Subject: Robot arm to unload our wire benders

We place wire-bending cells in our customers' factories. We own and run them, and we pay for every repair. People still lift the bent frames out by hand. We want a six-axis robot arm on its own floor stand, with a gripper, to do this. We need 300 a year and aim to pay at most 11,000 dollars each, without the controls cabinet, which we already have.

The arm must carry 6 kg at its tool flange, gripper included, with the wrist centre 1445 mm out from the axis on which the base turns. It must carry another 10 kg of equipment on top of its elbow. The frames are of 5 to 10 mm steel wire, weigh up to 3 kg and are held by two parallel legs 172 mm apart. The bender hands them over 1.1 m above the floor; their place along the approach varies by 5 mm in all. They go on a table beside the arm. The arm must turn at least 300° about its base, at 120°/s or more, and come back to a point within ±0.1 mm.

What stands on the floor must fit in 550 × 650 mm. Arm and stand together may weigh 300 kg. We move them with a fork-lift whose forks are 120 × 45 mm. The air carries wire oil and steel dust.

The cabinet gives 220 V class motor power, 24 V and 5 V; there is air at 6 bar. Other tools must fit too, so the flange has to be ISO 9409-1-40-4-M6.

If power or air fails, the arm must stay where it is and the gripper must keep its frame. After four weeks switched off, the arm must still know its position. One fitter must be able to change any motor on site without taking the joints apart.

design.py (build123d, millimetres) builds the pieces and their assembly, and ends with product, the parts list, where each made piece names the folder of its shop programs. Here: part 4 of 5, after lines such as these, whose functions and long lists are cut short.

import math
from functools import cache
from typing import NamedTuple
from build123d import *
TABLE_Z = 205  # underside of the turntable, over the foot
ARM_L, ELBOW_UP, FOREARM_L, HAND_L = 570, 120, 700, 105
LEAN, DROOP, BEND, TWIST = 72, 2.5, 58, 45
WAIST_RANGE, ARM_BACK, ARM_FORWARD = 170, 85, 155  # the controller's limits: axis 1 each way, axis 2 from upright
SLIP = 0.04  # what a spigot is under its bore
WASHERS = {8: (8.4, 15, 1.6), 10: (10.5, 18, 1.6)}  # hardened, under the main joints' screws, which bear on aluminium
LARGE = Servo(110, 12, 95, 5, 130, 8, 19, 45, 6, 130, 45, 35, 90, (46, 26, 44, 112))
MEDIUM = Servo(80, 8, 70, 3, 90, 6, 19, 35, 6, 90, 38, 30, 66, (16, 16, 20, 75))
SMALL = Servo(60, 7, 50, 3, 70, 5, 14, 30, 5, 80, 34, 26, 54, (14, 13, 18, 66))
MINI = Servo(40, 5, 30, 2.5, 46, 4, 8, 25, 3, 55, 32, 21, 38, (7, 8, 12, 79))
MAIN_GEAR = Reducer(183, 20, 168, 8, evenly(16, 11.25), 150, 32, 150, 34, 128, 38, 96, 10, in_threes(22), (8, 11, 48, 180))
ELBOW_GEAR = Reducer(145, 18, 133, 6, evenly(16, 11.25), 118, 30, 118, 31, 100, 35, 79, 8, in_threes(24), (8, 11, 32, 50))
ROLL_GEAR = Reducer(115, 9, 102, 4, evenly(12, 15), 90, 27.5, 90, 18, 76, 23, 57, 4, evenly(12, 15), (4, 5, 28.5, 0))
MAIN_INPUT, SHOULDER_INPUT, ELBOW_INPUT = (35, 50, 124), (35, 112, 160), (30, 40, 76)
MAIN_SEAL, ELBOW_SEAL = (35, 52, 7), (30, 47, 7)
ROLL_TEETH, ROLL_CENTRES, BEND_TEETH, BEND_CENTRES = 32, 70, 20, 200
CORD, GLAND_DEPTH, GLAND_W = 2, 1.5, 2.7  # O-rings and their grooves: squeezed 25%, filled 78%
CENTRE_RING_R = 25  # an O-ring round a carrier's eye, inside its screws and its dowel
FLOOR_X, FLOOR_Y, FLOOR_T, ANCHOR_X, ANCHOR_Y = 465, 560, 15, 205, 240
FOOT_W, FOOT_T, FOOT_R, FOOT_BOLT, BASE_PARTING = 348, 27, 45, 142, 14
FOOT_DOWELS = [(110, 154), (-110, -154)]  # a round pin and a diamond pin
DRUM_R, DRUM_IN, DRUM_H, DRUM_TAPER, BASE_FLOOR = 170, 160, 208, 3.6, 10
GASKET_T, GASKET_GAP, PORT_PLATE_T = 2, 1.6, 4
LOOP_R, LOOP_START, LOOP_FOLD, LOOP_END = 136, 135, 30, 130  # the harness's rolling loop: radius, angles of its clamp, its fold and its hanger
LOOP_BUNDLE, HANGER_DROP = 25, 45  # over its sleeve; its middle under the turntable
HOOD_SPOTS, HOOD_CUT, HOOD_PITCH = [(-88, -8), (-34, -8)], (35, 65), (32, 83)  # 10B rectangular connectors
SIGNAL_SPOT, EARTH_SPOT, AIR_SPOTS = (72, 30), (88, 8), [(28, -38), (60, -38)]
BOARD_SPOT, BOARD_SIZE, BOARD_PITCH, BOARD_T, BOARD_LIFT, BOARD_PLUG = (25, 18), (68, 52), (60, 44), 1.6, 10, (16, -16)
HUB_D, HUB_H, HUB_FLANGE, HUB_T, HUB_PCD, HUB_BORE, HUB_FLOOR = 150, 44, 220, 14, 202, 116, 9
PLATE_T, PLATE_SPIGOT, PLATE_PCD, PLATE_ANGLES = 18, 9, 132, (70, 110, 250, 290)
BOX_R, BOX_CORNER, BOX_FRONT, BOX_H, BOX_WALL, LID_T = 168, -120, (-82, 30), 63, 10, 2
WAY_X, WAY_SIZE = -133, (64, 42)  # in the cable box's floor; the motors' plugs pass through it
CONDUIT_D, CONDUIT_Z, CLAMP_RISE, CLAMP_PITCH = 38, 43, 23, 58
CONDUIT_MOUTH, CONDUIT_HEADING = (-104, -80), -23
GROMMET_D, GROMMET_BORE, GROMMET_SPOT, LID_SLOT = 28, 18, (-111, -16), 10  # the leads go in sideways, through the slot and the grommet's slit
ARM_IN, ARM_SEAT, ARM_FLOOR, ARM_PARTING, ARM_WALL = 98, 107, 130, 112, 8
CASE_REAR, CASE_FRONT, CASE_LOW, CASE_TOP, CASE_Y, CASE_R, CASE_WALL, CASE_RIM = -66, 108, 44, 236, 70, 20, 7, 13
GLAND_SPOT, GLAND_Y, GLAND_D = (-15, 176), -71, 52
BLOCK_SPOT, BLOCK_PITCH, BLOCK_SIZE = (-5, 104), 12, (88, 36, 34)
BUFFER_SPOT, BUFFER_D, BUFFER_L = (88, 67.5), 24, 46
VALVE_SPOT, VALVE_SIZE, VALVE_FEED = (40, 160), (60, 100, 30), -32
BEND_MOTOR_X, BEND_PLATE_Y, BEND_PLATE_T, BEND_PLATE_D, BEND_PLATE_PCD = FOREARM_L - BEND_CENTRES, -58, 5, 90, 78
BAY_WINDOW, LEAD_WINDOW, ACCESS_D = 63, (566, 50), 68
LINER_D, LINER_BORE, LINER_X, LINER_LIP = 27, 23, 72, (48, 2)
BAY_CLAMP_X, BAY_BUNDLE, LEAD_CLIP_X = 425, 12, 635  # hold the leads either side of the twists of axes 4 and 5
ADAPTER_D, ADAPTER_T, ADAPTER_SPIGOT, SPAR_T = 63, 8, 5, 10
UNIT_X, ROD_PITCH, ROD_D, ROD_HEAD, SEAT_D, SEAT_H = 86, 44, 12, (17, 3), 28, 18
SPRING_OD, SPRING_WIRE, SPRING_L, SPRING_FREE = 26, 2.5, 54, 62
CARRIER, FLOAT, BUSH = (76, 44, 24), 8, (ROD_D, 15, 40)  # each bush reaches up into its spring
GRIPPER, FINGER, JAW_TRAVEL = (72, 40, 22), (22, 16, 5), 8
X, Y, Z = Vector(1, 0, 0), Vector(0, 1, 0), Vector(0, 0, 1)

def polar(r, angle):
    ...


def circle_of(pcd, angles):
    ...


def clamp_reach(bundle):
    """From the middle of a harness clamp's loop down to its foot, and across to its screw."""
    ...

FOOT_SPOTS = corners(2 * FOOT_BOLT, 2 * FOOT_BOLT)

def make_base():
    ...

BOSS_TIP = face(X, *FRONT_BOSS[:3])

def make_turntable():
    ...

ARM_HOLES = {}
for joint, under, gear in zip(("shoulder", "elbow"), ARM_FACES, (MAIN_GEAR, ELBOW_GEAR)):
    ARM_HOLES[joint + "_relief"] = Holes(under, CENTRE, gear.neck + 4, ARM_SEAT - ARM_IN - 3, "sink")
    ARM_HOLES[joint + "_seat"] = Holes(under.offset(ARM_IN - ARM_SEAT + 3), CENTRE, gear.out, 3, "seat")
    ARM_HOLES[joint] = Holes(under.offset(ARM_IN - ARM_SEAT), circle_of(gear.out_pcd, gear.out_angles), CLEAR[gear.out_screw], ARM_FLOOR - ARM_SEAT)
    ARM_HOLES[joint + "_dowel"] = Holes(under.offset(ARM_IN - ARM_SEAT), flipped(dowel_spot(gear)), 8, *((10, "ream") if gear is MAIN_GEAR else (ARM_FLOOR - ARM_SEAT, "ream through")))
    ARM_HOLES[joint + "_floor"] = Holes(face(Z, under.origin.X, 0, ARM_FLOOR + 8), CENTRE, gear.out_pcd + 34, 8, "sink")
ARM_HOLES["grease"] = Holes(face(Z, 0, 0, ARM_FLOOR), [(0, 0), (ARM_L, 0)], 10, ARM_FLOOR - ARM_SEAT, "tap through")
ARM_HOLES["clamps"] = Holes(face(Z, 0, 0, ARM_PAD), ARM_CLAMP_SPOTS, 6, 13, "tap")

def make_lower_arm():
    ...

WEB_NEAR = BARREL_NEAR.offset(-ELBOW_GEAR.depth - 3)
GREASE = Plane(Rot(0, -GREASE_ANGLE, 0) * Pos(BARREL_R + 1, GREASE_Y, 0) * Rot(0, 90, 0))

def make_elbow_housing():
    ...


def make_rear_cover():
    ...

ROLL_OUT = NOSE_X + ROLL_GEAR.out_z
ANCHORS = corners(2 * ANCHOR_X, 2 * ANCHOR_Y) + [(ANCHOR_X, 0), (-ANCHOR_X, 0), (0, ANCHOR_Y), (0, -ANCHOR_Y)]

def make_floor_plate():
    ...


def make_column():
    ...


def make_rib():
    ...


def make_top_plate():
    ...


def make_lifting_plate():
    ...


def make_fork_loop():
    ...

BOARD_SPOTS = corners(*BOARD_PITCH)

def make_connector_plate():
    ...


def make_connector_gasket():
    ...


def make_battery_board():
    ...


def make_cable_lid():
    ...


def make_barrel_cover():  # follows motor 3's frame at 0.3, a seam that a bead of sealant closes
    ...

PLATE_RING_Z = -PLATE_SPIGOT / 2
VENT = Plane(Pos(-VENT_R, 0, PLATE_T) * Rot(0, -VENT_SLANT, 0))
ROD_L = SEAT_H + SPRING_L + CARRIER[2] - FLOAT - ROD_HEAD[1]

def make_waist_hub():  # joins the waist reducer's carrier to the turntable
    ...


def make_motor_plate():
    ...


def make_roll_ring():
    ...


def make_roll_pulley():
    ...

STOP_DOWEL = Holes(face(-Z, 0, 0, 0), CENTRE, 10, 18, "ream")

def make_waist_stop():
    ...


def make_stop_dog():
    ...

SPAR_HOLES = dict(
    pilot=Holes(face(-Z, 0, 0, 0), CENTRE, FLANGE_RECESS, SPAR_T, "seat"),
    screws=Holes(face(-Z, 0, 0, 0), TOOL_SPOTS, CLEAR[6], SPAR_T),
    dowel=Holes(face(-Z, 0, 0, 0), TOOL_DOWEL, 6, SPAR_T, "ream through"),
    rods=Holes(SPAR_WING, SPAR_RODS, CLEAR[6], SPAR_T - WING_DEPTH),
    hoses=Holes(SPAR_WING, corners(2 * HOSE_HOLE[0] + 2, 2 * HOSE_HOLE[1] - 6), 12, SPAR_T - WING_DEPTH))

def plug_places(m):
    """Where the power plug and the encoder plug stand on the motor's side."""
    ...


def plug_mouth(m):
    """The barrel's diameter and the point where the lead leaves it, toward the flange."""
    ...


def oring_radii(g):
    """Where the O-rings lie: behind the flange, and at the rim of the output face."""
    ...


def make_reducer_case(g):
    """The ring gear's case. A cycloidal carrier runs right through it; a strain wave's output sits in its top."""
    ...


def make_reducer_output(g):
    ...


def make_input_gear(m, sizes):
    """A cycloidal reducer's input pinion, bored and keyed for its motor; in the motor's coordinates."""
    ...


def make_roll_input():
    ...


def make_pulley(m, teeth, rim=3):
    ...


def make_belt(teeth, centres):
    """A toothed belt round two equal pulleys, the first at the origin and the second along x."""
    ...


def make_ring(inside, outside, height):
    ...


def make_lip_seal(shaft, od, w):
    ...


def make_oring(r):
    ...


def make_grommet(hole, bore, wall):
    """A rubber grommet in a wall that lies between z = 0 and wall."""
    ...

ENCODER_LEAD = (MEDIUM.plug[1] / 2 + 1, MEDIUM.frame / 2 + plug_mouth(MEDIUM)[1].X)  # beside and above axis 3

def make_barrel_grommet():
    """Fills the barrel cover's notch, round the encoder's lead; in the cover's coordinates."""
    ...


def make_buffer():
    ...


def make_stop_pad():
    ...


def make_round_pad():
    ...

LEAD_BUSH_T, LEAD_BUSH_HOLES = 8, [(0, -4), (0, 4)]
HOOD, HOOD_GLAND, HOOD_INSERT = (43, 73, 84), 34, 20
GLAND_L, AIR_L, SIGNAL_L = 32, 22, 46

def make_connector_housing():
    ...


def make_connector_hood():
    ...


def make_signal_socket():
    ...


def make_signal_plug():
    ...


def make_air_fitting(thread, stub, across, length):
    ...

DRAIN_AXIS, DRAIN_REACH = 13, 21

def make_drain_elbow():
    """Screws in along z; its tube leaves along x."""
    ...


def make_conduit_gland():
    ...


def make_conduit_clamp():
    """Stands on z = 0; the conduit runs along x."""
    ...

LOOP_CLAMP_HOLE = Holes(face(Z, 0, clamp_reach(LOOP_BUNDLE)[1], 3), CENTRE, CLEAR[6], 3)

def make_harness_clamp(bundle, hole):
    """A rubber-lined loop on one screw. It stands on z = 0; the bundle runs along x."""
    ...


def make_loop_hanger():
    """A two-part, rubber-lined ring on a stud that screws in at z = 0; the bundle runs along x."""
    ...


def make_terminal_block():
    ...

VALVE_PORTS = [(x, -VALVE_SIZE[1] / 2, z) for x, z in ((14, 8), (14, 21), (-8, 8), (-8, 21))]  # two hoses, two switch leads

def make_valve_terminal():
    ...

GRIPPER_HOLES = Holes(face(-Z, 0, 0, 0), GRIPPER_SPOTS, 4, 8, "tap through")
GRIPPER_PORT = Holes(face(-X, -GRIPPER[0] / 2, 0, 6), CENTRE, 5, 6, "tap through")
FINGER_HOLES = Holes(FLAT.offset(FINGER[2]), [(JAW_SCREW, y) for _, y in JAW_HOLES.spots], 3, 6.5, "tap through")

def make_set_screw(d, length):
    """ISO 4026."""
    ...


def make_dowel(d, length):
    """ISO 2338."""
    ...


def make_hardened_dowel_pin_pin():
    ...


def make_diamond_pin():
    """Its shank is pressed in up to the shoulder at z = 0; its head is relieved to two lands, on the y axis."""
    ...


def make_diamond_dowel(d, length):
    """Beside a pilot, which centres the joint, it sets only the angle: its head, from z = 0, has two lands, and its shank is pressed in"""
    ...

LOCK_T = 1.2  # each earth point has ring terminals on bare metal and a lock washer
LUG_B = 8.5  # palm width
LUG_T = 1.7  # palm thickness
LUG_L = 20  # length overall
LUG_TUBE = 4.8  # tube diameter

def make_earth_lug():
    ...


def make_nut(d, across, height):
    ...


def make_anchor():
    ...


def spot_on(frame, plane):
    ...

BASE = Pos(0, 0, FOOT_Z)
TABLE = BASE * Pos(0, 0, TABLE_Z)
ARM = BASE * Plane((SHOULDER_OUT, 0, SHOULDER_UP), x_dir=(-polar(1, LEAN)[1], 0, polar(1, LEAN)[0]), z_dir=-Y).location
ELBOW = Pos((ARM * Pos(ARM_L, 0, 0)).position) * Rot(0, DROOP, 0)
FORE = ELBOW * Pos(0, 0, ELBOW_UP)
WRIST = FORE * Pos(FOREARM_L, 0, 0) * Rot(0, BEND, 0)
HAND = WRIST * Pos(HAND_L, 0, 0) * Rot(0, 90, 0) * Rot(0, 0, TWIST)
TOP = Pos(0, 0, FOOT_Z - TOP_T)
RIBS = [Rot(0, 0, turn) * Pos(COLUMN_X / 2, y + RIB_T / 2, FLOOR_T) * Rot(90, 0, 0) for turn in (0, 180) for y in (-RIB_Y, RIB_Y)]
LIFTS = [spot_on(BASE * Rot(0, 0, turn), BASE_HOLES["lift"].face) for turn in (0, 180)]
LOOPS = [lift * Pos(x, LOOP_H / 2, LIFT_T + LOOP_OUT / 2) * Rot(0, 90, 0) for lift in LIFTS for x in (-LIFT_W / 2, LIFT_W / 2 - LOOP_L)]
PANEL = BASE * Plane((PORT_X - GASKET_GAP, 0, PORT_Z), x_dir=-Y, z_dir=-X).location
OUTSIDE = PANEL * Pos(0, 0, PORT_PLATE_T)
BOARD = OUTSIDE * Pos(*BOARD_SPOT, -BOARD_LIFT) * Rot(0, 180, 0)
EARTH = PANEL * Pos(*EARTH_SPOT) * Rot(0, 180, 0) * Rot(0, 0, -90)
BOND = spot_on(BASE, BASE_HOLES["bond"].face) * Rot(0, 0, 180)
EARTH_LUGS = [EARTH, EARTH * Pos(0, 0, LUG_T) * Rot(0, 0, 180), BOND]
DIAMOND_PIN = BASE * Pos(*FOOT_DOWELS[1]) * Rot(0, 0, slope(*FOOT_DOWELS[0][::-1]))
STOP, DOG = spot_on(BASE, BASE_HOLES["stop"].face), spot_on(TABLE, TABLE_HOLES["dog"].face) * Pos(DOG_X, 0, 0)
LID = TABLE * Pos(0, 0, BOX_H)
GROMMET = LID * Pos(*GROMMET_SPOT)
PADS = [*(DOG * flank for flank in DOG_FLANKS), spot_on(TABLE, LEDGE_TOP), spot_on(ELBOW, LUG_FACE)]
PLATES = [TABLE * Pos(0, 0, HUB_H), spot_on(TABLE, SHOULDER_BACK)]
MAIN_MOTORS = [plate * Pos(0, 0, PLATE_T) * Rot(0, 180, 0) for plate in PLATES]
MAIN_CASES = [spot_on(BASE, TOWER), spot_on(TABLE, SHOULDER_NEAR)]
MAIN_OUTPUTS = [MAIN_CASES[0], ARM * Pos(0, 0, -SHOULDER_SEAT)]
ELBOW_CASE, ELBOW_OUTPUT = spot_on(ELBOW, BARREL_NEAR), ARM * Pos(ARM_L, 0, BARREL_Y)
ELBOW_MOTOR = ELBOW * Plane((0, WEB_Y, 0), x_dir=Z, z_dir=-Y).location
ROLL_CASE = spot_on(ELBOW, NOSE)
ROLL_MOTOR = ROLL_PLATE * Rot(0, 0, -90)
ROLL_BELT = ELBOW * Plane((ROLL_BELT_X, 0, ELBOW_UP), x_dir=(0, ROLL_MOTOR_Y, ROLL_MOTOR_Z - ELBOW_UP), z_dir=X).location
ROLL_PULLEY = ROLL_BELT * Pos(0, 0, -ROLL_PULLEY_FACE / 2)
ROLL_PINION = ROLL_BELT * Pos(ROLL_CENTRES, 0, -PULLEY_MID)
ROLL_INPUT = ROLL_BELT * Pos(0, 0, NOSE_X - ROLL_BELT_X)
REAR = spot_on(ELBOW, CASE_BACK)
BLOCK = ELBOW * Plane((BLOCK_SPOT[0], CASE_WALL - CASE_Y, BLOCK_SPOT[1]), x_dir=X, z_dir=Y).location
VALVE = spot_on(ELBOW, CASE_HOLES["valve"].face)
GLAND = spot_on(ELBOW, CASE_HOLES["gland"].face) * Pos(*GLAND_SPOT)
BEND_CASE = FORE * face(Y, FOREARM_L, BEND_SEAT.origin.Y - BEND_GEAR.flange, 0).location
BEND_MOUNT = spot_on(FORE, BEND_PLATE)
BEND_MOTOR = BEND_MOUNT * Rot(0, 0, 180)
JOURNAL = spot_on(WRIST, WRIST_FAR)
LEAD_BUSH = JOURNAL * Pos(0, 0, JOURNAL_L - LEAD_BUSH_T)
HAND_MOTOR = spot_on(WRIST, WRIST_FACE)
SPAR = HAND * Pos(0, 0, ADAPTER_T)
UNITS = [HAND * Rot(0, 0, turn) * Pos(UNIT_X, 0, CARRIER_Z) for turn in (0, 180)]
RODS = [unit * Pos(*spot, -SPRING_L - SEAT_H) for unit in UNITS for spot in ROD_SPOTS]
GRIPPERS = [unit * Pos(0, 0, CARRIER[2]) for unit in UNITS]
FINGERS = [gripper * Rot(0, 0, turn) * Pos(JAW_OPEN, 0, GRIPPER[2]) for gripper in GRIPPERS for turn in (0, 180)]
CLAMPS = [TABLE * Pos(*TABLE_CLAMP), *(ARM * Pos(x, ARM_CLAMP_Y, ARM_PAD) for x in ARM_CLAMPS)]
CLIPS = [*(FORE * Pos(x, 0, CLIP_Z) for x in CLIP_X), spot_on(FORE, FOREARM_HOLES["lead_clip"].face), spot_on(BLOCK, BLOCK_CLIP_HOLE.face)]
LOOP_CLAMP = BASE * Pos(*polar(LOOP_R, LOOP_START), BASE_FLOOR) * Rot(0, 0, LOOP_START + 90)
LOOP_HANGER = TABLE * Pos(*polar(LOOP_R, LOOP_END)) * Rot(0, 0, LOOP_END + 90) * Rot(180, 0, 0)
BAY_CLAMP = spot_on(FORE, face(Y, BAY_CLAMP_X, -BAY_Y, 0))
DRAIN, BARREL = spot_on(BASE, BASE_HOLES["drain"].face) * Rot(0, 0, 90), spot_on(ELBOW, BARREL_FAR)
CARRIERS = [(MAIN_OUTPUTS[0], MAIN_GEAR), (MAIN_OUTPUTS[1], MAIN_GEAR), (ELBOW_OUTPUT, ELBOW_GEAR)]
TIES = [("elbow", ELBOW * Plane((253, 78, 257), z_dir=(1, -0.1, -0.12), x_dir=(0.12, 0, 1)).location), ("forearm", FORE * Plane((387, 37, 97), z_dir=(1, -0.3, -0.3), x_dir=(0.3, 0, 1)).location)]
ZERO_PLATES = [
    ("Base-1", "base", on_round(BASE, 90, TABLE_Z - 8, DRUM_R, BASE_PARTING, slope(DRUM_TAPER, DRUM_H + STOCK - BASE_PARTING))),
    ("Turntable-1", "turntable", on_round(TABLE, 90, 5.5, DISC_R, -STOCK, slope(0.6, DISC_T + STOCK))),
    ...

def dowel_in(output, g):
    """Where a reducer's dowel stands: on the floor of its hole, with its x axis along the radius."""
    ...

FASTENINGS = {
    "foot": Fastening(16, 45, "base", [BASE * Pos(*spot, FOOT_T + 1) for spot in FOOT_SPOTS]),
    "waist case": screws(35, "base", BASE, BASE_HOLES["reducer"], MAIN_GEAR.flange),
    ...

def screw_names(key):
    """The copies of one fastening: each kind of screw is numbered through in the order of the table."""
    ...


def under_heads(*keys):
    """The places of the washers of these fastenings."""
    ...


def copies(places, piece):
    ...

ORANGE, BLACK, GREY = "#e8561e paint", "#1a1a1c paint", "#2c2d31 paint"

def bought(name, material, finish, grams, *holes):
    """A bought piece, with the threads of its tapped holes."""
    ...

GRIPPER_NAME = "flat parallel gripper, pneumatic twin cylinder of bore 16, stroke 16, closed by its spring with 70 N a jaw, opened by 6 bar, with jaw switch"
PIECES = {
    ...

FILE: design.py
    "Zero plate": bought("self-adhesive index plate 10 x 6, soft aluminium", "aluminium", "aluminium", 0.1),
    "Gripper body": bought(GRIPPER_NAME, "aluminium", BLACK, 230, GRIPPER_HOLES, GRIPPER_PORT),
    "Gripper finger": bought(GRIPPER_NAME, "steel", "blackened steel", 20, FINGER_HOLES),
    "Earth lug": bought("bare ring terminal 4 mm2, M5", "copper, tinned", "tin", 1.5), "Earth nut": {"bought": "ISO4032 M5"},
    "Earth lock washer": bought("spring lock washer M5, DIN 127 B, 5.1 x 9.2 x 1.2", "steel", "zinc steel", 0.4),
    "Anchor": bought("wedge anchor M16 with nut and washer", "steel", "zinc steel", 110),
    "Washer M16": {"bought": "ISO7089 M16"}, "Washer M5": {"bought": "ISO7089 M5"}, "Standoff": {"bought": "STANDOFF M3x10"},
    "Dowel 10x24": {"bought": "ISO2338 10x24"},
    **{f"Dowel {d}x{length}": bought(f"diamond dowel pin {d} x {length}, hardened and ground, press shank, head {d - SLIP:g}", "hardened steel, 60 HRC", "ground steel", grams)
       for d, length, grams in ((8, 20, 6.4), (6, 28, 5), (4, 10, 0.8), (3, 10, 0.5))},
    "Diamond pin": bought("diamond locating pin with shoulder, head 10 g6, shank 8 p6 x 14, hardened", "steel", "bright steel", 12),
    "Stop dowel": bought("hardened dowel pin 10 m6 x 30, steel, ISO 8734", "hardened steel, 60 HRC", "ground steel", 18.5),
    "Grease plug M10": {"bought": "ISO4026 M10x10", "finish": ORANGE}, "Grease plug M8": {"bought": "ISO4026 M8x8"}, "Grease plug M6": {"bought": "ISO4026 M6x6"},
    "Set screw M4x6": {"bought": "ISO4026 M4x6"},
    **{f.name: {"bought": f"ISO4762 M{f.d}x{f.length}", "finish": ORANGE if f.painted else "blackened steel"} for f in FASTENINGS.values()},
}


# ================================================================ What moves, and what drives it

def at(frame, *point):
    return [round(v, 3) for v in (frame * Pos(*point)).position]


def way(frame, *direction):
    return [round(v, 6) for v in (frame * Pos(*direction)).position - frame.position]


def named(piece, *numbers):
    return [f"{piece}-{k}" for k in numbers or (1,)]


def first(*pieces):
    return [f"{piece}-1" for piece in pieces]


def servo_still(size, k=1):
    """The parts of a motor that stand still."""
    return [f"{size} servo {part}-{k}" for part in ("stator", "brake", "encoder")] + named(f"{size} servo plug", 2 * k - 1, 2 * k)


BOLTS = len(MAIN_GEAR.out_angles)
WAIST_WASHERS, ARM_WASHERS = (named("Washer M10", *range(start + 1, start + BOLTS + 1)) for start in (0, BOLTS))
ELBOW_WASHERS = named("Washer M8", *range(1, BOLTS + 1))
BODIES = {
    "base": first("Floor plate", "Base"),
    "turntable": [*first("Turntable", "Waist hub", "Stop dog", "Loop hanger", "Round stop pad", "Cable lid", "Grommet", "Main reducer carrier", "Main carrier O-ring", "Conduit clamp"),
                  *named("Motor plate", 1, 2), *named("Main input seal", 1, 2), *named("Motor plate O-ring", 1, 2), *named("Grease plug M6", 1, 2), *named("Dowel 8x20", 1, 2),
                  "Carrier centre O-ring-1", "Main reducer case-2", "Main case O-ring-2", *servo_still("Large"), *servo_still("Large", 2), *named("Stop pad", 1, 2, 3), *WAIST_WASHERS],
    "waist rotor": first("Large servo rotor", "Main input gear"),
    "shoulder rotor": ["Large servo rotor-2", "Shoulder input gear-1"],
    "lower arm": [*first("Lower arm", "Elbow reducer carrier", "Elbow carrier O-ring"), "Main reducer carrier-2", "Main carrier O-ring-2", *named("Dowel 8x20", 3, 4),
                  *named("Grease plug M10", 1, 2), *named("Conduit clamp", 2, 3), *named("Carrier centre O-ring", 2, 3), *ARM_WASHERS, *ELBOW_WASHERS],
    "elbow": [*first("Elbow housing", "Elbow reducer case", "Elbow case O-ring", "Elbow input seal", "Grease plug M8", "Barrel cover", "Elbow buffer", "Rear cover", "Conduit gland", "Terminal block",
                     "Valve terminal", "Roll reducer case", "Roll ring", "Roll belt", "Roll motor plate", "Zero mark", "Barrel grommet", "Cable tie"), "Hose clip-4", "Stop pad-4", *named("Washer M5", 1, 2, 3),
              *servo_still("Medium"), *servo_still("Small")],
    "elbow rotor": first("Medium servo rotor", "Elbow input gear"),
    "roll input": first("Roll wave generator", "Roll pulley"),
    "roll rotor": first("Small servo rotor", "Roll motor pulley", "Set screw M4x6"),
    "forearm": [*first("Forearm", "Roll reducer output", "Roll liner", "Access plug", "Bend reducer case", "Bend motor plate", "Bend belt", "Wrist bearing outer ring", "Dowel 4x10"), "Zero mark-2", "Cable tie-2",
                *named("Side cover", 1, 2), *named("Hose clip", 1, 2, 3), "Bay clamp-1", *servo_still("Mini")],
    "bend rotor": ["Mini servo rotor-1", "Bend pulley-1", "Set screw M4x6-2"],
    "bend input": ["Bend wave generator-1", "Bend input pulley-1", "Set screw M4x6-3"],
    "wrist": [*first("Wrist body", "Tail lid", "Bend reducer output", "Wrist journal", "Wrist bearing inner ring", "Wrist plate", "Hand reducer case", "Dowel 3x10", "Lead bush"), *servo_still("Mini", 2)],
    "hand rotor": ["Mini servo rotor-2", "Hand wave generator-1"],
    "hand": [*first("Tool flange", "Hand reducer output", "Dowel 6x28", "Gripper adapter", "Gripper plate"), "Dowel 3x10-2",
             *(copy for piece in ("Guide rod", "Spring seat", "Float spring") for copy in named(piece, 1, 2, 3, 4))],
    **{f"carrier {k}": [f"Gripper carrier-{k}", f"Gripper body-{k}", f"Wire rest-{k}", f"Air fitting-{k}", *named("Guide bush", 2 * k - 1, 2 * k)] for k in (1, 2)},
    **{f"jaw {k}": [f"Gripper finger-{k}", f"Jaw-{k}"] for k in (1, 2, 3, 4)},
}
for key, fastening in FASTENINGS.items():
    BODIES[fastening.body] += screw_names(key)
for k, (_, body, _) in enumerate(ZERO_PLATES, 1):
    BODIES[body].append(f"Zero plate-{k}")

JOINS = [
    *([copy, plate, "weld"] for copy in ["Column-1", *named("Rib", 1, 2, 3, 4)] for plate in first("Floor plate", "Top plate")),
    *([rib, "Column-1", "weld"] for rib in named("Rib", 1, 2, 3, 4)),
    *([f"Fork loop-{k}", f"Lifting plate-{(k + 1) // 2}", "weld"] for k in (1, 2, 3, 4)),
    *([dowel, "Top plate-1", "press"] for dowel in first("Dowel 10x24", "Diamond pin")),
    *([standoff, "Connector plate-1", "press"] for standoff in named("Standoff", 1, 2, 3, 4)),
    *([f"Main input seal-{k}", f"Motor plate-{k}", "press"] for k in (1, 2)),
    *([f"Guide bush-{k}", f"Gripper carrier-{(k + 1) // 2}", "press"] for k in (1, 2, 3, 4)),
    ["Dowel 8x20-1", "Turntable-1", "press"], ["Dowel 8x20-2", "Waist hub-1", "press"], ["Dowel 8x20-3", "Lower arm-1", "press"], ["Dowel 8x20-4", "Lower arm-1", "press"],
    ["Dowel 4x10-1", "Forearm-1", "press"], ["Dowel 3x10-1", "Wrist body-1", "press"], ["Dowel 3x10-2", "Tool flange-1", "press"], ["Stop dowel-1", "Waist stop-1", "press"],
    ["Dowel 6x28-1", "Tool flange-1", "press"], ["Elbow input seal-1", "Elbow housing-1", "press"],
    ["Barrel grommet-1", "Barrel cover-1", "snap"], ["Access plug-1", "Forearm-1", "snap"], ["Wrist bearing inner ring-1", "Wrist journal-1", "press"], ["Lead bush-1", "Wrist journal-1", "press"],
    ["Zero mark-1", "Roll ring-1", "glue"], ["Zero mark-2", "Forearm-1", "glue"], *([f"Zero plate-{k}", host, "glue"] for k, (host, *_) in enumerate(ZERO_PLATES, 1)),
    *([f"Stop pad-{k}", host, "glue"] for k, host in enumerate(first("Stop dog", "Stop dog", "Turntable", "Elbow housing"), 1)), ["Round stop pad-1", "Turntable-1", "glue"],
    # Grease plugs are held and sealed by anaerobic thread sealant, and can be undone
    *([f"Grease plug M6-{k}", f"Motor plate-{k}", "glue"] for k in (1, 2)), *([f"Grease plug M10-{k}", "Lower arm-1", "glue"] for k in (1, 2)),
    ["Grease plug M8-1", "Elbow housing-1", "glue"],
]


def hinge(name, on, moves, frame, axis=(0, 0, 1), limits=None):
    return {"name": name, "type": "hinge", "on": on, "moves": moves, "at": at(frame, 0, 0, 0), "axis": way(frame, *axis), **({"range": limits} if limits else {})}


def slide(name, on, frame, axis, travel):
    return {"name": name, "type": "slide", "on": on, "moves": name, "at": at(frame, 0, 0, 0), "axis": way(frame, *axis), "range": [0, travel]}


ELBOW_POSE = LEAN + DROOP
JOINTS = [
    hinge("waist", "base", "turntable", TABLE, limits=[-WAIST_RANGE, WAIST_RANGE]),
    hinge("shoulder", "turntable", "lower arm", ARM, (0, 0, -1), [LEAN - ARM_BACK, LEAN + ARM_FORWARD]),
    hinge("elbow", "lower arm", "elbow", ELBOW, (0, 1, 0), [-90 - ELBOW_POSE, 80 - ELBOW_POSE]),
    hinge("roll", "elbow", "forearm", FORE * Pos(ROLL_OUT, 0, 0), (1, 0, 0), [-210, 210]),
    hinge("bend", "forearm", "wrist", WRIST, (0, 1, 0), [-130 - BEND, 130 - BEND]),
    hinge("flange", "wrist", "hand", HAND, limits=[-360, 360]),  # the hoses' coil gives what a turn each way winds round the wrist
    hinge("waist rotor", "turntable", "waist rotor", MAIN_MOTORS[0], (0, 0, -1)),
    hinge("shoulder rotor", "turntable", "shoulder rotor", MAIN_MOTORS[1], (0, 0, -1)),
    hinge("elbow rotor", "elbow", "elbow rotor", ELBOW_MOTOR, (0, 0, -1)),
    hinge("roll input", "elbow", "roll input", ROLL_INPUT),
    hinge("roll rotor", "elbow", "roll rotor", ROLL_MOTOR),
    hinge("bend input", "forearm", "bend input", BEND_CASE),
    hinge("bend rotor", "forearm", "bend rotor", BEND_MOTOR, (0, 0, -1)),
    hinge("hand rotor", "wrist", "hand rotor", HAND_MOTOR),
    *(slide(f"carrier {k}", "hand", unit, (0, 0, -1), FLOAT) for k, unit in enumerate(UNITS, 1)),
    *(slide(f"jaw {k}", f"carrier {(k + 1) // 2}", finger, (-1, 0, 0), JAW_TRAVEL) for k, finger in enumerate(FINGERS, 1)),
]


def geared(follows, drive, ratio, *between):
    return {"follows": follows, "drive": drive, "ratio": ratio, "between": list(between), "unit": True}


COUPLES = [
    geared("waist rotor", "waist", 120, "Main input gear-1", "Main reducer carrier-1"),
    geared("shoulder rotor", "shoulder", 121, "Shoulder input gear-1", "Main reducer carrier-2"),
    geared("elbow rotor", "elbow", -121, "Elbow input gear-1", "Elbow reducer carrier-1"),
    geared("roll input", "roll", -50, "Roll wave generator-1", "Roll reducer output-1"),
    {"follows": "roll rotor", "drive": "roll input", "between": ["Roll motor pulley-1", "Roll pulley-1"], "belt": "Roll belt-1"},
    geared("bend input", "bend", -80, "Bend wave generator-1", "Bend reducer output-1"),
    {"follows": "bend rotor", "drive": "bend input", "between": ["Bend pulley-1", "Bend input pulley-1"], "belt": "Bend belt-1"},
    geared("hand rotor", "flange", -50, "Hand wave generator-1", "Hand reducer output-1"),
]


def driven(joint, size, k, rated, peak, speed):
    return {"joint": joint, "by": [f"{size} servo stator-{k}", f"{size} servo rotor-{k}"], "rated": rated, "peak": peak, "speed": speed, "brake": True}


# Motor torque x ratio x efficiency (0.8 cycloidal, 0.7 strain wave), and no more than the reducer is rated for.
DRIVES = [
    driven("waist", "Large", 1, 460, 1380, 140), driven("shoulder", "Large", 2, 460, 1380, 160), driven("elbow", "Medium", 1, 167, 412, 170),
    driven("roll", "Small", 1, 39, 98, 450), driven("bend", "Mini", 1, 17, 51, 375), driven("flange", "Mini", 2, 11, 23, 550),
    # Each gripper takes one leg of the bent frame, which so can't turn in the vees. Their springs keep it when air or power fails.
    *({"joint": f"jaw {k}", "by": [f"Gripper body-{(k + 1) // 2}", f"Gripper finger-{k}"], "rated": 70, "peak": 90, "speed": 100} for k in (1, 2, 3, 4)),
]
# The controller ends the axes' ranges. Past them, buffers stop the waist after half a degree, the shoulder and the folding elbow after 2 degrees,
# and the opening elbow 39 degrees past straight, while the conduit's gland is still 40 mm off the arm.
STOPS = [{"joint": f"carrier {k}", "at": 0, "between": [f"Gripper carrier-{k}", f"Guide rod-{2 * k}"]} for k in (1, 2)]
SPRINGS = [{"copy": f"Float spring-{k}", "from": ["hand", at(place, 0, 0, SEAT_H)], "to": [f"carrier {(k + 1) // 2}", at(place, 0, 0, SEAT_H + SPRING_L)]} for k, place in enumerate(RODS, 1)]

SHOW = [
    {"move": {"shoulder": 92, "elbow": -75, "bend": -78, "flange": -45}, "seconds": 1.4},
    {"move": {f"jaw {k}": JAW_TRAVEL for k in (1, 2, 3, 4)}, "seconds": 0.3},
    {"move": {"waist": 40, "shoulder": 62, "elbow": -70, "roll": 90, "bend": -10, "flange": 45}, "seconds": 1.2},
    {"move": {"waist": 115, "shoulder": 122, "elbow": -72, "roll": 0, "bend": -20, "flange": 135}, "seconds": 1.3},
    {"move": {f"jaw {k}": 0 for k in (1, 2, 3, 4)}, "seconds": 0.3},
    {"move": {"waist": 0, "shoulder": 0, "elbow": 0, "bend": 0, "flange": 0}, "seconds": 1.6},
]


# ================================================================ Order of assembly

def put(names, frame, travel, direction=(0, 0, 1)):
    return {"put": names, "from": way(frame, *direction), "travel": travel}


def screw_in(key, travel=60):
    return put(screw_names(key), FASTENINGS[key].places[0], FASTENINGS[key].length + travel)


def group(name, start, *steps):
    return {"group": name, "steps": [{"put": start}, *steps]}


def servo(size, k=1):
    return [*servo_still(size, k), f"{size} servo rotor-{k}"]


BACK = (0, 0, -1)


def main_drive(joint, k, gear, plate_step):
    """Seals onto the plate, plate onto the turntable, the motor with its input gear, then grease and its plug."""
    return [group(f"{joint} plate", [f"Motor plate-{k}"], put([f"Main input seal-{k}"], PLATES[k - 1], 20, BACK), put([f"Motor plate O-ring-{k}"], PLATES[k - 1], 20, BACK)),
            plate_step, screw_in(f"{joint} plate"),
            group(f"{joint} motor", servo("Large", k), put([gear], MAIN_MOTORS[k - 1], 50), screw_in(f"{joint} gear")),
            put([f"@{joint} motor"], PLATES[k - 1], 300), screw_in(f"{joint} motor", 220), put([f"Grease plug M6-{k}"], spot_on(PLATES[k - 1], VENT), 20)]


def gripper_unit(k):
    unit, pair = UNITS[k - 1], (2 * k - 1, 2 * k)
    return group(f"gripper {k}", [f"Gripper carrier-{k}"], put(named("Guide bush", *pair), unit, 30, BACK), put(named("Guide rod", *pair), unit, ROD_L + 30),
                 put([f"Gripper body-{k}", *named("Gripper finger", *pair)], unit, 30),
                 screw_in(f"gripper {k}"), put([f"Air fitting-{k}"], unit, 20, (-1, 0, 0)), put(named("Jaw", *pair), unit, 30), *(screw_in(f"jaw {j}") for j in pair),
                 put([f"Wire rest-{k}"], unit, 30, (0, 1, 0)), screw_in(f"rest {k}"),
                 put(named("Float spring", *pair), unit, 90, BACK), put(named("Spring seat", *pair), unit, 40, BACK))


ORDER = [
    # Pedestal and base
    {"put": ["Floor plate-1"]}, put(["Column-1"], BASE, 50), put(named("Rib", 1, 2), BASE, 50, (1, 0, 0)), put(named("Rib", 3, 4), BASE, 50, (-1, 0, 0)), put(["Top plate-1"], BASE, 50),
    put(named("Anchor", *range(1, len(ANCHORS) + 1)), BASE, 60), put(first("Dowel 10x24", "Diamond pin"), BASE, 30), put(["Base-1"], BASE, 50), put(named("Washer M16", 1, 2, 3, 4), BASE, 200), screw_in("foot", 170),
    group("waist stop", ["Waist stop-1"], put(["Stop dowel-1"], STOP, 30, BACK)), put(["@waist stop"], STOP, 80), screw_in("waist stop"), put(["Drain elbow-1"], DRAIN, 160),
    *(put([copy], BOND, 160) for copy in ("Earth lug-3", "Earth lock washer-2")), screw_in("bond", 150),
    # The harness comes whole, with its plugs on. Its loop is laid in the trough and clamped now, and hung under the turntable while that is on the hoist.
    put(["Loop clamp-1"], BASE, 220), screw_in("loop clamp", 200),
    group("lifting bracket", ["Lifting plate-1"], put(named("Fork loop", 1, 2), LIFTS[0], 30)), put(["@lifting bracket"], LIFTS[0], 40), screw_in("lifting plate", 160),
    group("far lifting bracket", ["Lifting plate-2"], put(named("Fork loop", 3, 4), LIFTS[1], 30)), put(["@far lifting bracket"], LIFTS[1], 40), screw_in("far lifting plate", 160),
    # Waist
    put(["Main case O-ring-1"], BASE, 80), put(first("Main reducer case", "Main reducer carrier"), BASE, 120), screw_in("waist case"), put(first("Main carrier O-ring", "Carrier centre O-ring"), BASE, 30),
    group("turntable", ["Turntable-1"], put(["Dowel 8x20-1"], TABLE, 30, BACK), put(["Waist hub-1"], TABLE, 70, BACK), screw_in("hub"), put(["Dowel 8x20-2"], TABLE, 30, BACK),
          put(["Stop dog-1"], TABLE, 30, BACK), screw_in("stop dog"), *(put([f"Stop pad-{k}"], PADS[k - 1], 20) for k in (1, 2, 3)), put(["Round stop pad-1"], TABLE, 20, (1, 0, 0)),
          put(["Loop hanger-1"], TABLE, 30, BACK)),
    put(["@turntable"], TABLE, 80), put(WAIST_WASHERS, TABLE, 300), screw_in("waist output", 300),
    *main_drive("waist", 1, "Main input gear-1", {"put": ["@waist plate"], "path": [[0, 0, 26], [-12, 0, 0], [0, 0, 300]]}),
    # Shoulder and lower arm
    put(["Main case O-ring-2"], MAIN_CASES[1], 120), put(["Main reducer case-2", "Main reducer carrier-2"], MAIN_CASES[1], 160), screw_in("shoulder case"),
    put(["Main carrier O-ring-2", "Carrier centre O-ring-2"], ARM, 90),
    *main_drive("shoulder", 2, "Shoulder input gear-1", put(["@shoulder plate"], PLATES[1], 150)),
    group("lower arm", ["Lower arm-1"], put(named("Dowel 8x20", 3, 4), ARM, 30, BACK)), put(["@lower arm"], ARM, 100), put(ARM_WASHERS, ARM, 60), screw_in("shoulder output"),
    # Elbow housing, with drives 3 and 4
    group("terminals", ["Terminal block-1"], put(["Hose clip-4"], BLOCK, 30), screw_in("block clip")),
    group("elbow", ["Elbow housing-1"], put(["Elbow input seal-1"], ELBOW_CASE, 60), put(["Elbow case O-ring-1"], ELBOW_CASE, 30),
          put(first("Elbow reducer case", "Elbow reducer carrier"), ELBOW_CASE, 60), screw_in("elbow case"), put(["Elbow carrier O-ring-1", "Carrier centre O-ring-3"], ELBOW_CASE, 20),
          put(["Elbow buffer-1"], ELBOW_CASE, 50), screw_in("buffer"), put(["Stop pad-4"], PADS[3], 20), put(["Grease plug M8-1"], spot_on(ELBOW, GREASE), 30),
          {"put": ["@terminals"], "path": [way(ELBOW, 0, 10, 0), way(ELBOW, -150, 0, 0)]}, screw_in("terminal block"), put(["Conduit gland-1"], GLAND, 50)),
    put(["@elbow"], ARM, 250, BACK), put(ELBOW_WASHERS, ARM, 60), screw_in("elbow output"), put(named("Grease plug M10", 1, 2), ARM, 70),
    group("elbow motor", servo("Medium"), put(["Elbow input gear-1"], ELBOW_MOTOR, 50), screw_in("elbow gear")), put(["@elbow motor"], ELBOW_MOTOR, 200, BACK), screw_in("elbow motor", 160),
    put(["Barrel cover-1"], ELBOW_MOTOR, 100, BACK), screw_in("barrel cover"), {"put": ["Barrel grommet-1"], "path": [way(ELBOW, 0, 8, 0), way(ELBOW, 0, 0, 60)]},
    group("roll reducer", first("Roll reducer case", "Roll reducer output", "Roll wave generator"), put(["Roll pulley-1"], ROLL_CASE, 30, BACK), screw_in("roll pulley")),
    put(["@roll reducer"], ROLL_CASE, 110), put(["Roll ring-1"], ROLL_CASE, 40), screw_in("roll case"),
    group("roll motor", servo("Small"), put(["Roll motor plate-1"], ROLL_MOTOR, 40), screw_in("roll motor", 140), put(["Roll motor pulley-1"], ROLL_MOTOR, 40), put(["Set screw M4x6-1"], ROLL_PINION, 40, (1, 0, 0))),
    # Both belts are endless. Each goes round its motor's flanged pulley and slides sideways onto the other, which has no flange,
    # and is then tensioned by the motor's plate: axis 4's with the jack screw, axis 5's with a spring gauge
    put(["@roll motor"], ROLL_MOTOR, 200, BACK), {"put": ["Roll belt-1"], "in_place": "wound"}, put(named("Washer M5", 1, 2, 3), ROLL_CASE, 100), screw_in("roll plate", 80),
    screw_in("jack"),
    put(["Valve terminal-1"], VALVE, 40), screw_in("valve"),
    # Forearm, with drive 5
    group("forearm", ["Forearm-1"], put(["Roll liner-1"], ROLL_CASE, 30, BACK), put(["Dowel 4x10-1"], ROLL_CASE, 20, BACK)), put(["@forearm"], ROLL_CASE, 130), screw_in("roll output", 580), put(["Access plug-1"], ROLL_CASE, 170),
    put(named("Zero mark", 1, 2), FORE, 30, (0, -1, 0)),
    {"put": ["Bay clamp-1"], "path": [way(FORE, 0, 5, 0), way(FORE, BEND_MOTOR_X - BAY_CLAMP_X, 0, 0), way(FORE, 0, -80, 0)]}, screw_in("bay clamp"),
    group("bend motor", servo("Mini"), put(["Bend motor plate-1"], BEND_MOTOR, 40), screw_in("bend motor", 110), put(["Bend pulley-1"], BEND_MOTOR, 40), put(["Set screw M4x6-2"], BEND_MOUNT, 40, (1, 0, 0))),
    put(["@bend motor"], BEND_MOTOR, 140),
    group("bend reducer", first("Bend reducer case", "Bend reducer output", "Bend wave generator"), put(["Bend input pulley-1"], BEND_MOUNT, 40), put(["Set screw M4x6-3"], BEND_MOUNT, 40, (1, 0, 0))),
    group("wrist", ["Wrist body-1"], put(["Dowel 3x10-1"], BEND_MOUNT, 20), put(["Tail lid-1"], WRIST, 40, (-1, 0, 0)), screw_in("tail lid")), put(["@wrist"], WRIST, 160, (1, 0, 0)),
    put(["@bend reducer"], BEND_MOUNT, 60), screw_in("bend case"), {"put": ["Bend belt-1"], "in_place": "wound"}, screw_in("bend plate"),
    # Wrist, with drive 6
    screw_in("bend output", 100),
    group("journal", ["Wrist journal-1"], put(first("Wrist bearing inner ring", "Wrist bearing outer ring"), JOURNAL, 30, BACK)), put(["@journal"], JOURNAL, 60), screw_in("journal"),
    group("hand motor", servo("Mini", 2), put(["Wrist plate-1"], HAND, 40), screw_in("hand motor", 110), put(["Hand wave generator-1"], HAND, 30), screw_in("generator")),
    put(["@hand motor"], HAND, 140), screw_in("wrist plate"), put(["Lead bush-1"], JOURNAL, 50),
    put(first("Hand reducer case", "Hand reducer output"), HAND, 40), screw_in("hand case"),
    group("flange", ["Tool flange-1"], put(["Dowel 6x28-1"], HAND, 30), put(["Dowel 3x10-2"], HAND, 20, BACK)), put(["@flange"], HAND, 20), screw_in("flange"),
    # Harness and covers
    group("connector plate", ["Connector plate-1"], put(named("Standoff", 1, 2, 3, 4), BOARD, 20), put(["Battery board-1"], BOARD, 20), screw_in("board"),
          put(named("Connector housing", 1, 2), PANEL, 40), screw_in("connectors"), put(["Signal socket-1"], PANEL, 40), put(first("Air bulkhead", "Grease bulkhead"), PANEL, 40), screw_in("earth"),
          *(put([copy], EARTH, 20) for copy in ("Earth lug-1", "Earth lug-2", "Earth lock washer-1", "Earth nut-1"))),
    put(["Connector gasket-1"], PANEL, 30), put(["@connector plate"], PANEL, 60), screw_in("connector plate"),
    put(["Conduit clamp-1"], TABLE, 60, (0, -1, 0)), screw_in("table clamp", 30), put(named("Conduit clamp", 2, 3), ARM, 30), screw_in("arm clamps"),
    group("lid", ["Cable lid-1"], put(["Grommet-1"], LID, 20)), put(["@lid"], LID, 80, (-1, 0, 0.2)), screw_in("lid", 30),
    put(["Rear cover-1"], REAR, 40), screw_in("rear cover"), put(["Hose clip-3"], JOURNAL, 30), screw_in("lead clip"),
    put(["Side cover-1"], BEND_MOUNT, 40), screw_in("near cover"), put(["Side cover-2"], JOURNAL, 40), screw_in("far cover"), put(named("Hose clip", 1, 2), FORE, 30), screw_in("clips"),
    # Gripper and plugs
    put(["Gripper adapter-1"], HAND, 30), gripper_unit(1), gripper_unit(2),
    group("gripper", ["Gripper plate-1"], put(["@gripper 1"], HAND, 30), put(["@gripper 2"], HAND, 30), screw_in("rods")), put(["@gripper"], HAND, 30), screw_in("gripper", 150),
    *({"put": [tie], "in_place": "tied"} for tie in named("Cable tie", 1, 2)), put(named("Connector hood", 1, 2), PANEL, 40), put(["Signal plug-1"], PANEL, 40),
    # Calibration
    *(put([f"Zero plate-{k}"], place, 20) for k, (*_, place) in enumerate(ZERO_PLATES, 1)),
]

# ================================================================ Harness and air. A station is a body, a point and, at plugs and in holes, a heading

def station(body, frame, point, heading=None):
    return [body, at(frame, *point), *([way(frame, *heading)] if heading else [])]


def cable(d, stations, finish="black rubber"):
    return {"d": d, "finish": finish, "through": stations}


def at_plug(body, motor, m, k):
    """Into a motor's power plug (0) or encoder plug (1)."""
    return station(body, motor * plug_places(m)[k], tuple(plug_mouth(m)[1]), BACK)


WORLD = Location()
UPWARD, AHEAD = (0, 0, 1), (1, 0, 0)


def lane(stations, u, v):
    """A line that runs beside these stations, so far from their middle."""
    beside, across = [], Z
    for body, point, heading in stations:
        across = (across - Vector(heading) * across.dot(Vector(heading))).normalized()
        beside.append(station(body, Plane(point, x_dir=across, z_dir=heading).location, (u, v, 0), UPWARD))
    return beside


def loop_way():
    """From the clamp round the tower, up through the fold and back to the hanger; a greased spring sleeve carries the bundle and takes the rubbing.
    The fold rolls half as far as the waist turns, 85 degrees each way; its legs span 105 and 100."""
    low, high = BASE_FLOOR + clamp_reach(LOOP_BUNDLE)[0], TABLE_Z - HANGER_DROP
    rise, way_round = (high - low) / 2, lambda angle: BASE * Rot(0, 0, angle) * Pos(LOOP_R, 0, 0)
    fold = [station("base" if up < 0 else "turntable", way_round(LOOP_FOLD - math.degrees(out / LOOP_R)), (0, 0, low + rise + up), (0, up / rise, out / rise))
            for out, up in circle_of(2 * rise, (-45, 0, 45))]
    return [*(station("base", LOOP_CLAMP, (x, 0, low - BASE_FLOOR), (-1, 0, 0)) for x in (10, -10)), *(station("base", way_round(LOOP_FOLD + angle), (0, 0, low), (0, -1, 0)) for angle in (66, 33, 0)), *fold,
            *(station("turntable", way_round(LOOP_FOLD + angle), (0, 0, high), (0, 1, 0)) for angle in (0, 33, 66)), *(station("turntable", LOOP_HANGER, (x, 0, HANGER_DROP), AHEAD) for x in (-12, 12))]


LOOP_WAY = loop_way()
LOOP_LANES = [(2, 1), (8.5, -1.5), (-1, -8), (6, -6.5), (-7, -1), (-3, 7.5), (8.5, 4), (4, 8)]  # cables 4 to 7 and 9 to 12 pack into 24


def through_waist(start, k):
    """From the connector plate through the loop, and up into the turntable's cable box."""
    rise = [station("turntable", TABLE * Rot(0, 0, 160), (LOOP_R, 0, 4 - HANGER_DROP), (0, 0.96, 0.28)), station("turntable", TABLE, (WAY_X, 0, 4), UPWARD)]
    return [station("base", OUTSIDE, start, BACK), *lane([*LOOP_WAY, *rise], *LOOP_LANES[k])]


def through_lid(x, y):
    return station("turntable", GROMMET, (x, y, 0), UPWARD)


# The holder on the turntable grips the conduit; the arm's two let it slide, so the shoulder's loop, with 65 mm to spare, gives the 35 that the elbow draws.
CONDUIT_WAY = [
    station("turntable", TABLE, (*CONDUIT_MOUTH, CONDUIT_Z), (*polar(1, CONDUIT_HEADING), 0)), *(station("turntable", CLAMPS[0], (x, 0, CLAMP_RISE), AHEAD) for x in (-20, 20)),
    station("turntable", WORLD, (165, -152, 1018), (0.74, -0.27, 0.6)), station("lower arm", WORLD, (200, -192, 1112), (-0.2, -0.25, 0.95)),
    station("lower arm", CLAMPS[1], (-20, 0, CLAMP_RISE), AHEAD), station("lower arm", CLAMPS[2], (20, 0, CLAMP_RISE), AHEAD),
    station("elbow", WORLD, (-352, -215, 1404), (-0.5, 0.05, 0.86)), station("elbow", GLAND, (0, 0, GLAND_L), BACK)]


def in_conduit(angle):
    """A lane inside the conduit, at that angle round its middle."""
    return lane(CONDUIT_WAY, *polar(7, angle))


def insert(k, x, y):
    return HOOD_SPOTS[k][0] + x, HOOD_SPOTS[k][1] + y, -HOOD_INSERT


def to_floor(start, *points):
    return [station("base", OUTSIDE, start, UPWARD), *(station("base", WORLD, point) for point in points)]


BLOCK_TOP, BLOCK_FACE = BLOCK_SPOT[1] + BLOCK_SIZE[1] / 2, CASE_WALL - CASE_Y + BLOCK_SIZE[2]


def from_block(x, z):
    return station("elbow", ELBOW, (x, BLOCK_FACE, z), (0, 1, 0))


def into_forearm(y, z):
    """From the terminal block through its clip and the liner to the clamp in the bay; the 400 mm between them take the twist of axis 4."""
    lane = 11 * z + 2.5 * y
    return [from_block(-34, BLOCK_SPOT[1] + lane), station("elbow", CLIPS[3], (0, -lane, 6), AHEAD), station("elbow", FORE, (LINER_X - 4, 4 * y, 4 * z), AHEAD),
            station("forearm", FORE, (ROLL_OUT + 20, 4 * y, 4 * z), AHEAD), station("forearm", FORE, (365, 4 * y - 10, 4 * z)),
            station("forearm", BAY_CLAMP, (0, -2.4 * z, clamp_reach(BAY_BUNDLE)[0] + 2.4 * y), AHEAD)]

def to_wrist(k, side):
    """Over motor 5, out under the far cover, through its clip, once and a half round axis 5 and in through the journal's bush.
    The spiral winds and unwinds like a clock spring, so the leads aren't twisted, and lets motor 6 come out far enough to be unplugged"""
    y = z = 4 * side
    spiral = [polar(40 - 2.7 * step, 120 - 60 * step) for step in range(9)]
    return [station("forearm", FORE, (465, y - 20, 24 + z)), station("forearm", FORE, (BEND_MOTOR_X, 4 + y, 38 + z)), station("forearm", FORE, (LEAD_WINDOW[0] - 12, 34, 12 + z)),
            station("forearm", FORE, (LEAD_WINDOW[0] + 28, 67, 2 * z)), station("forearm", CLIPS[2], (0, -11 * side, 6), AHEAD),
            *(station("forearm" if step < 4 else "wrist", FORE, (FOREARM_L + u, 74 + 0.7 * y, w)) for step, (u, w) in enumerate(spiral)),
            station("wrist", LEAD_BUSH, (0, z, LEAD_BUSH_T), BACK), station("wrist", LEAD_BUSH, (0, z, 0), BACK), at_plug("wrist", HAND_MOTOR, MINI, k)]


def to_gripper(k, lead):
    """From the valve terminal over the roll joint, through the clips, down the far side and through the gripper's plate: a hose, or the switch's lead.
    Four loose turns behind the far cover give 500 mm before they are tight; a turn of axis 6 draws 240, axis 5 draws 130 and axis 4, through the clips, 80"""
    (x, y, z), side, (u, v) = VALVE_PORTS[k + 2 * lead], 1 - 2 * k, SPAR_HOLES["hoses"].spots[0]
    eye, aside, carrier = side * (7.5 if lead else 13), 5 * lead - 2, f"carrier {k + 1}"
    coil = [(650 + u, 99 + aside + 1.6 * step, w) for step, (u, w) in enumerate(circle_of(94 - 1.4 * eye, range(40, 40 - 4 * 360 - 1, -60)))]
    loop = [("wrist", WRIST, (55, 124 + aside, -8))] if side > 0 else [("wrist", WRIST, (42, 112 + aside, 52)), ("hand", HAND, (-u + 6, v + 22 + aside, -32))]
    end = [station(carrier, HAND, (side * (u + 14), v + 2, 100)), station(carrier, GRIPPERS[k], (-12, side * GRIPPER[1] / 2, 8), (0, -side, 0))] if lead else [
        station(carrier, HAND, (side * 11, 14, 94)), station(carrier, spot_on(GRIPPERS[k], GRIPPER_PORT.face), (0, 0, 16), BACK)]
    return [station("elbow", VALVE, (x, y - 8, z), (0, -1, 0)), station("elbow", ELBOW, (125, 70 + z, 254 - aside)),
            *(station(body, tie, (4.5 * side, 0, 0) if lead else (0, -3 * side, 0), UPWARD) for body, tie in TIES),
            station("forearm", CLIPS[0], (-30, eye, 6), AHEAD), station("forearm", CLIPS[1], (8, eye, 6), AHEAD),
            *(station("forearm", FORE, point) for point in ((616 - eye, 50, 80), (642 - eye, 92 + aside, 64), *coil)),
            *(station(*stop) for stop in loop),
            *(station("hand", SPAR, (side * u + aside, v, z), UPWARD) for z in (0, SPAR_T + 8)), *end]


def from_lug(k, heading=1):
    return station("base", EARTH_LUGS[k], (LUG_L - LUG_B / 2, 0, LUG_TUBE / 2), (heading, 0, 0))


BLUE = "#1c2f8a plastic"
CABLES = [
    # From the controller: power, encoders, gripper signals
    cable(16, to_floor((*HOOD_SPOTS[0], HOOD[2] + HOOD_GLAND), (-430, 88, 780), (-478, 88, 710), (-551, 90, 557), (-652, 95, 373), (-735, 100, 233), (-772, 80, 120), (-760, -20, 20), (-720, -160, 8))),
    cable(16, to_floor((*HOOD_SPOTS[1], HOOD[2] + HOOD_GLAND), (-432, 34, 770), (-497, 34, 662), (-593, 30, 481), (-682, 20, 304), (-737, 0, 151), (-790, -50, 30), (-860, -130, 8))),
    cable(6, to_floor((*SIGNAL_SPOT, SIGNAL_L), (-325, -72, 825), (-371, -72, 624), (-435, -72, 365), (-535, -72, 151), (-611, -80, 25), (-691, -120, 3))),
    # Motors 1 and 2
    cable(8, [*through_waist(insert(0, 0, 20), 0), through_lid(3, 3.5), at_plug("turntable", MAIN_MOTORS[0], LARGE, 0)]),
    cable(6, [*through_waist(insert(1, 0, 20), 1), through_lid(4, -4), at_plug("turntable", MAIN_MOTORS[0], LARGE, 1)]),
    cable(8, [*through_waist(insert(0, 0, 0), 2), through_lid(-3, -3.5), station("turntable", TABLE, (-110, 60, 150)), station("turntable", TABLE, (20, 80, 215)), at_plug("turntable", MAIN_MOTORS[1], LARGE, 0)]),
    cable(6, [*through_waist(insert(1, 0, 0), 3), through_lid(-4, 4), station("turntable", TABLE, (-120, 60, 135)), station("turntable", TABLE, (20, 130, 190)), at_plug("turntable", MAIN_MOTORS[1], LARGE, 1)]),
    cable(CONDUIT_D, CONDUIT_WAY, "black plastic"),
    cable(10, [*through_waist(insert(0, 0, -20), 4), *in_conduit(0), station("elbow", ELBOW, (GLAND_SPOT[0], -36, BLOCK_TOP), BACK)]),
    cable(8, [*through_waist(insert(1, 0, -20), 5), *in_conduit(90), station("elbow", ELBOW, (GLAND_SPOT[0] - 12, -38, BLOCK_TOP), BACK)]),
    cable(5, [*through_waist((*SIGNAL_SPOT, -12), 6), *in_conduit(180), station("elbow", ELBOW, (0, -24, 150)), station("elbow", VALVE, (-4, -VALVE_FEED, 0), UPWARD)]),
    cable(6, [*through_waist((*AIR_SPOTS[0], -14), 7), *in_conduit(270), station("elbow", ELBOW, (8, -24, 146)), station("elbow", VALVE, (4, -VALVE_FEED, 0), UPWARD)], BLUE),
    # Motors 3 to 6
    cable(7, [from_block(-9, 104), station("elbow", ELBOW, (-9, 4, 74), BACK), at_plug("elbow", ELBOW_MOTOR, MEDIUM, 0)]),
    cable(5, [from_block(3, 104), station("elbow", ELBOW, (6, 4, 72), BACK), station("elbow", ELBOW, (ENCODER_LEAD[0], 32, ENCODER_LEAD[1]), (0, 1, 0)), at_plug("elbow", ELBOW_MOTOR, MEDIUM, 1)]),
    cable(6, [from_block(34, 104), at_plug("elbow", ROLL_MOTOR, SMALL, 0)]),
    cable(5, [from_block(-43, 116), at_plug("elbow", ROLL_MOTOR, SMALL, 1)]),
    cable(5, [*into_forearm(1, -1), at_plug("forearm", BEND_MOTOR, MINI, 0)]),
    cable(4, [*into_forearm(-1, -1), at_plug("forearm", BEND_MOTOR, MINI, 1)]),
    cable(4, [*into_forearm(1, 1), *to_wrist(0, 1)]),
    cable(4, [*into_forearm(-1, 1), *to_wrist(1, -1)]),
    # Gripper
    *(cable(6, to_gripper(k, False), BLUE) for k in (0, 1)), *(cable(3, to_gripper(k, True)) for k in (0, 1)),
    # Encoder battery and protective earth, behind the connector plate
    cable(2.5, [station("base", BOARD, (*BOARD_PLUG, BOARD_T + 1), UPWARD), station("base", OUTSIDE, (-8, 2, -42)), station("base", OUTSIDE, insert(1, 10, 10), UPWARD)], "red plastic"),
    cable(4, [from_lug(0), station("base", OUTSIDE, (72, -30, -32)), station("base", OUTSIDE, (-50, -44, -46)), station("base", OUTSIDE, insert(0, 10, -28), UPWARD)], "green plastic"),
    cable(4, [from_lug(1), station("base", OUTSIDE, (88, 42, -30)), station("base", OUTSIDE, (92, 10, -75)), station("base", OUTSIDE, (84, -20, -125)), from_lug(2, -1)], "green plastic"),
    cable(6, [station("base", DRAIN, (DRAIN_REACH, 0, DRAIN_AXIS), AHEAD), station("base", BASE, (-122, -8, 45)), station("base", BASE, (-170, -48, 40)), station("base", OUTSIDE, (*AIR_SPOTS[1], -14), UPWARD)], "white plastic"),
    cable(LOOP_BUNDLE - 0.2, LOOP_WAY, "black plastic"),
]

if __name__ == "__main__":
    assembly = Compound(children=[
        Pos(0, 0, 0) * make_floor_plate(),  # Floor plate-1
        Pos(0, 0, FLOOR_T) * make_column(),  # Column-1
        *copies(RIBS, make_rib()),  # Rib
        TOP * make_top_plate(),  # Top plate-1
        *copies([Pos(*spot) for spot in ANCHORS], make_anchor()),  # Anchor
        BASE * make_base(),  # Base-1
        BASE * Pos(*FOOT_DOWELS[0], -13) * make_dowel(10, 24),  # Dowel 10x24-1
        DIAMOND_PIN * make_diamond_pin(),  # Diamond pin-1
        *copies([BASE * Pos(*spot, FOOT_T - 2) for spot in FOOT_SPOTS], make_ring(17, 30, 3)),  # Washer M16
        *copies(LIFTS, make_lifting_plate()),  # Lifting plate
        *copies(LOOPS, make_fork_loop()),  # Fork loop
        STOP * make_waist_stop(),  # Waist stop-1
        STOP * Pos(0, 0, STOP_DOWEL.depth) * Rot(180, 0, 0) * make_hardened_dowel_pin_pin(),  # Stop dowel-1
        PANEL * Pos(0, 0, -(GASKET_T + GASKET_GAP) / 2) * make_connector_gasket(),  # Connector gasket-1
        PANEL * make_connector_plate(),  # Connector plate-1
        *copies([OUTSIDE * Pos(*spot) for spot in HOOD_SPOTS], make_connector_housing()),  # Connector housing
        *copies([OUTSIDE * Pos(*spot) for spot in HOOD_SPOTS], make_connector_hood()),  # Connector hood
        OUTSIDE * Pos(*SIGNAL_SPOT) * make_signal_socket(),  # Signal socket-1
        OUTSIDE * Pos(*SIGNAL_SPOT) * make_signal_plug(),  # Signal plug-1
        OUTSIDE * Pos(*AIR_SPOTS[0]) * make_air_fitting(12, 14, 17, AIR_L),  # Air bulkhead-1
        OUTSIDE * Pos(*AIR_SPOTS[1]) * make_air_fitting(12, 14, 17, AIR_L),  # Grease bulkhead-1
        DRAIN * make_drain_elbow(),  # Drain elbow-1
        *copies([BOARD * Pos(*spot, -BOARD_LIFT) for spot in BOARD_SPOTS], make_ring(3, 4.2, BOARD_LIFT)),  # Standoff
        *copies(EARTH_LUGS, make_earth_lug()),  # Earth lug
        *copies([lug * Pos(0, 0, LUG_T) for lug in EARTH_LUGS[1:]], make_ring(5.1, 9.2, LOCK_T)),  # Earth lock washer
        EARTH_LUGS[1] * Pos(0, 0, LUG_T + LOCK_T) * make_nut(5, 8, 4.7),  # Earth nut-1
        BOARD * make_battery_board(),  # Battery board-1
        LOOP_CLAMP * make_harness_clamp(LOOP_BUNDLE, LOOP_CLAMP_HOLE),  # Loop clamp-1
        TABLE * make_turntable(),  # Turntable-1
        TABLE * make_waist_hub(),  # Waist hub-1
        DOG * make_stop_dog(),  # Stop dog-1
        *copies(PADS, make_stop_pad()),  # Stop pad
        spot_on(TABLE, BOSS_TIP) * make_round_pad(),  # Round stop pad-1
        LOOP_HANGER * make_loop_hanger(),  # Loop hanger-1
        LID * make_cable_lid(),  # Cable lid-1
        GROMMET * make_grommet(GROMMET_D, GROMMET_BORE, LID_T),  # Grommet-1
        *copies(PLATES, make_motor_plate()),  # Motor plate
        *copies([plate * Pos(0, 0, MAIN_SEAL[2] - PLATE_SPIGOT) * Rot(180, 0, 0) for plate in PLATES], make_lip_seal(*MAIN_SEAL)),  # Main input seal
        *copies([plate * Pos(0, 0, PLATE_RING_Z) for plate in PLATES], make_oring((HUB_BORE - CORD) / 2)),  # Motor plate O-ring
        *copies([spot_on(plate, VENT.offset(-3)) for plate in PLATES], make_set_screw(6, 6)),  # Grease plug M6
        *copies(MAIN_CASES, make_reducer_case(MAIN_GEAR)),  # Main reducer case
        *copies(MAIN_OUTPUTS, make_reducer_output(MAIN_GEAR)),  # Main reducer carrier
        MAIN_MOTORS[0] * make_input_gear(LARGE, MAIN_INPUT),  # Main input gear-1
        MAIN_MOTORS[1] * make_input_gear(LARGE, SHOULDER_INPUT),  # Shoulder input gear-1
        *copies([case * Pos(0, 0, CORD / 4) for case in MAIN_CASES], make_oring(oring_radii(MAIN_GEAR)[0])),  # Main case O-ring
        *copies([out * Pos(0, 0, MAIN_GEAR.out_z - CORD / 4) for out in MAIN_OUTPUTS], make_oring(oring_radii(MAIN_GEAR)[1])),  # Main carrier O-ring
        *copies([TABLE * Pos(HUB_PCD / 2, 0, -10), *(dowel_in(*carrier) for carrier in CARRIERS)], make_diamond_dowel(8, 20)),  # Dowel 8x20
        *copies([out * Pos(0, 0, g.out_z - CORD / 4) for out, g in CARRIERS], make_oring(CENTRE_RING_R)),  # Carrier centre O-ring
        ARM * make_lower_arm(),  # Lower arm-1
        *copies([ARM * Pos(*spot, ARM_FLOOR) for spot in ARM_HOLES["grease"].spots], make_set_screw(10, 10)),  # Grease plug M10
        *copies(under_heads("waist output", "shoulder output"), make_ring(*WASHERS[10])),  # Washer M10
        *copies(under_heads("elbow output"), make_ring(*WASHERS[8])),  # Washer M8
        *copies(CLAMPS, make_conduit_clamp()),  # Conduit clamp
        ELBOW * make_elbow_housing(),  # Elbow housing-1
        ELBOW_CASE * make_reducer_case(ELBOW_GEAR),  # Elbow reducer case-1
        ELBOW_OUTPUT * make_reducer_output(ELBOW_GEAR),  # Elbow reducer carrier-1
        ELBOW_MOTOR * make_input_gear(MEDIUM, ELBOW_INPUT),  # Elbow input gear-1
        ELBOW_CASE * Pos(0, 0, CORD / 4) * make_oring(oring_radii(ELBOW_GEAR)[0]),  # Elbow case O-ring-1
        ELBOW_OUTPUT * Pos(0, 0, ELBOW_GEAR.out_z - CORD / 4) * make_oring(oring_radii(ELBOW_GEAR)[1]),  # Elbow carrier O-ring-1
        spot_on(ELBOW, WEB_NEAR.offset(-ELBOW_SEAL[2])) * make_lip_seal(*ELBOW_SEAL),  # Elbow input seal-1
        spot_on(ELBOW, GREASE.offset(-2)) * make_set_screw(8, 8),  # Grease plug M8-1
        BARREL * make_barrel_cover(),  # Barrel cover-1
        BARREL * make_barrel_grommet(),  # Barrel grommet-1
        ELBOW_CASE * Pos(*BUFFER_SPOT) * make_buffer(),  # Elbow buffer-1
        REAR * make_rear_cover(),  # Rear cover-1
        GLAND * make_conduit_gland(),  # Conduit gland-1
        BLOCK * make_terminal_block(),  # Terminal block-1
        VALVE * make_valve_terminal(),  # Valve terminal-1
        ROLL_CASE * make_reducer_case(ROLL_GEAR),  # Roll reducer case-1
        ROLL_CASE * make_reducer_output(ROLL_GEAR),  # Roll reducer output-1
        ROLL_INPUT * make_roll_input(),  # Roll wave generator-1
        ROLL_CASE * make_roll_ring(),  # Roll ring-1
        ROLL_PULLEY * make_roll_pulley(),  # Roll pulley-1
        ROLL_PINION * make_pulley(SMALL, ROLL_TEETH),  # Roll motor pulley-1
        ROLL_BELT * make_belt(ROLL_TEETH, ROLL_CENTRES),  # Roll belt-1
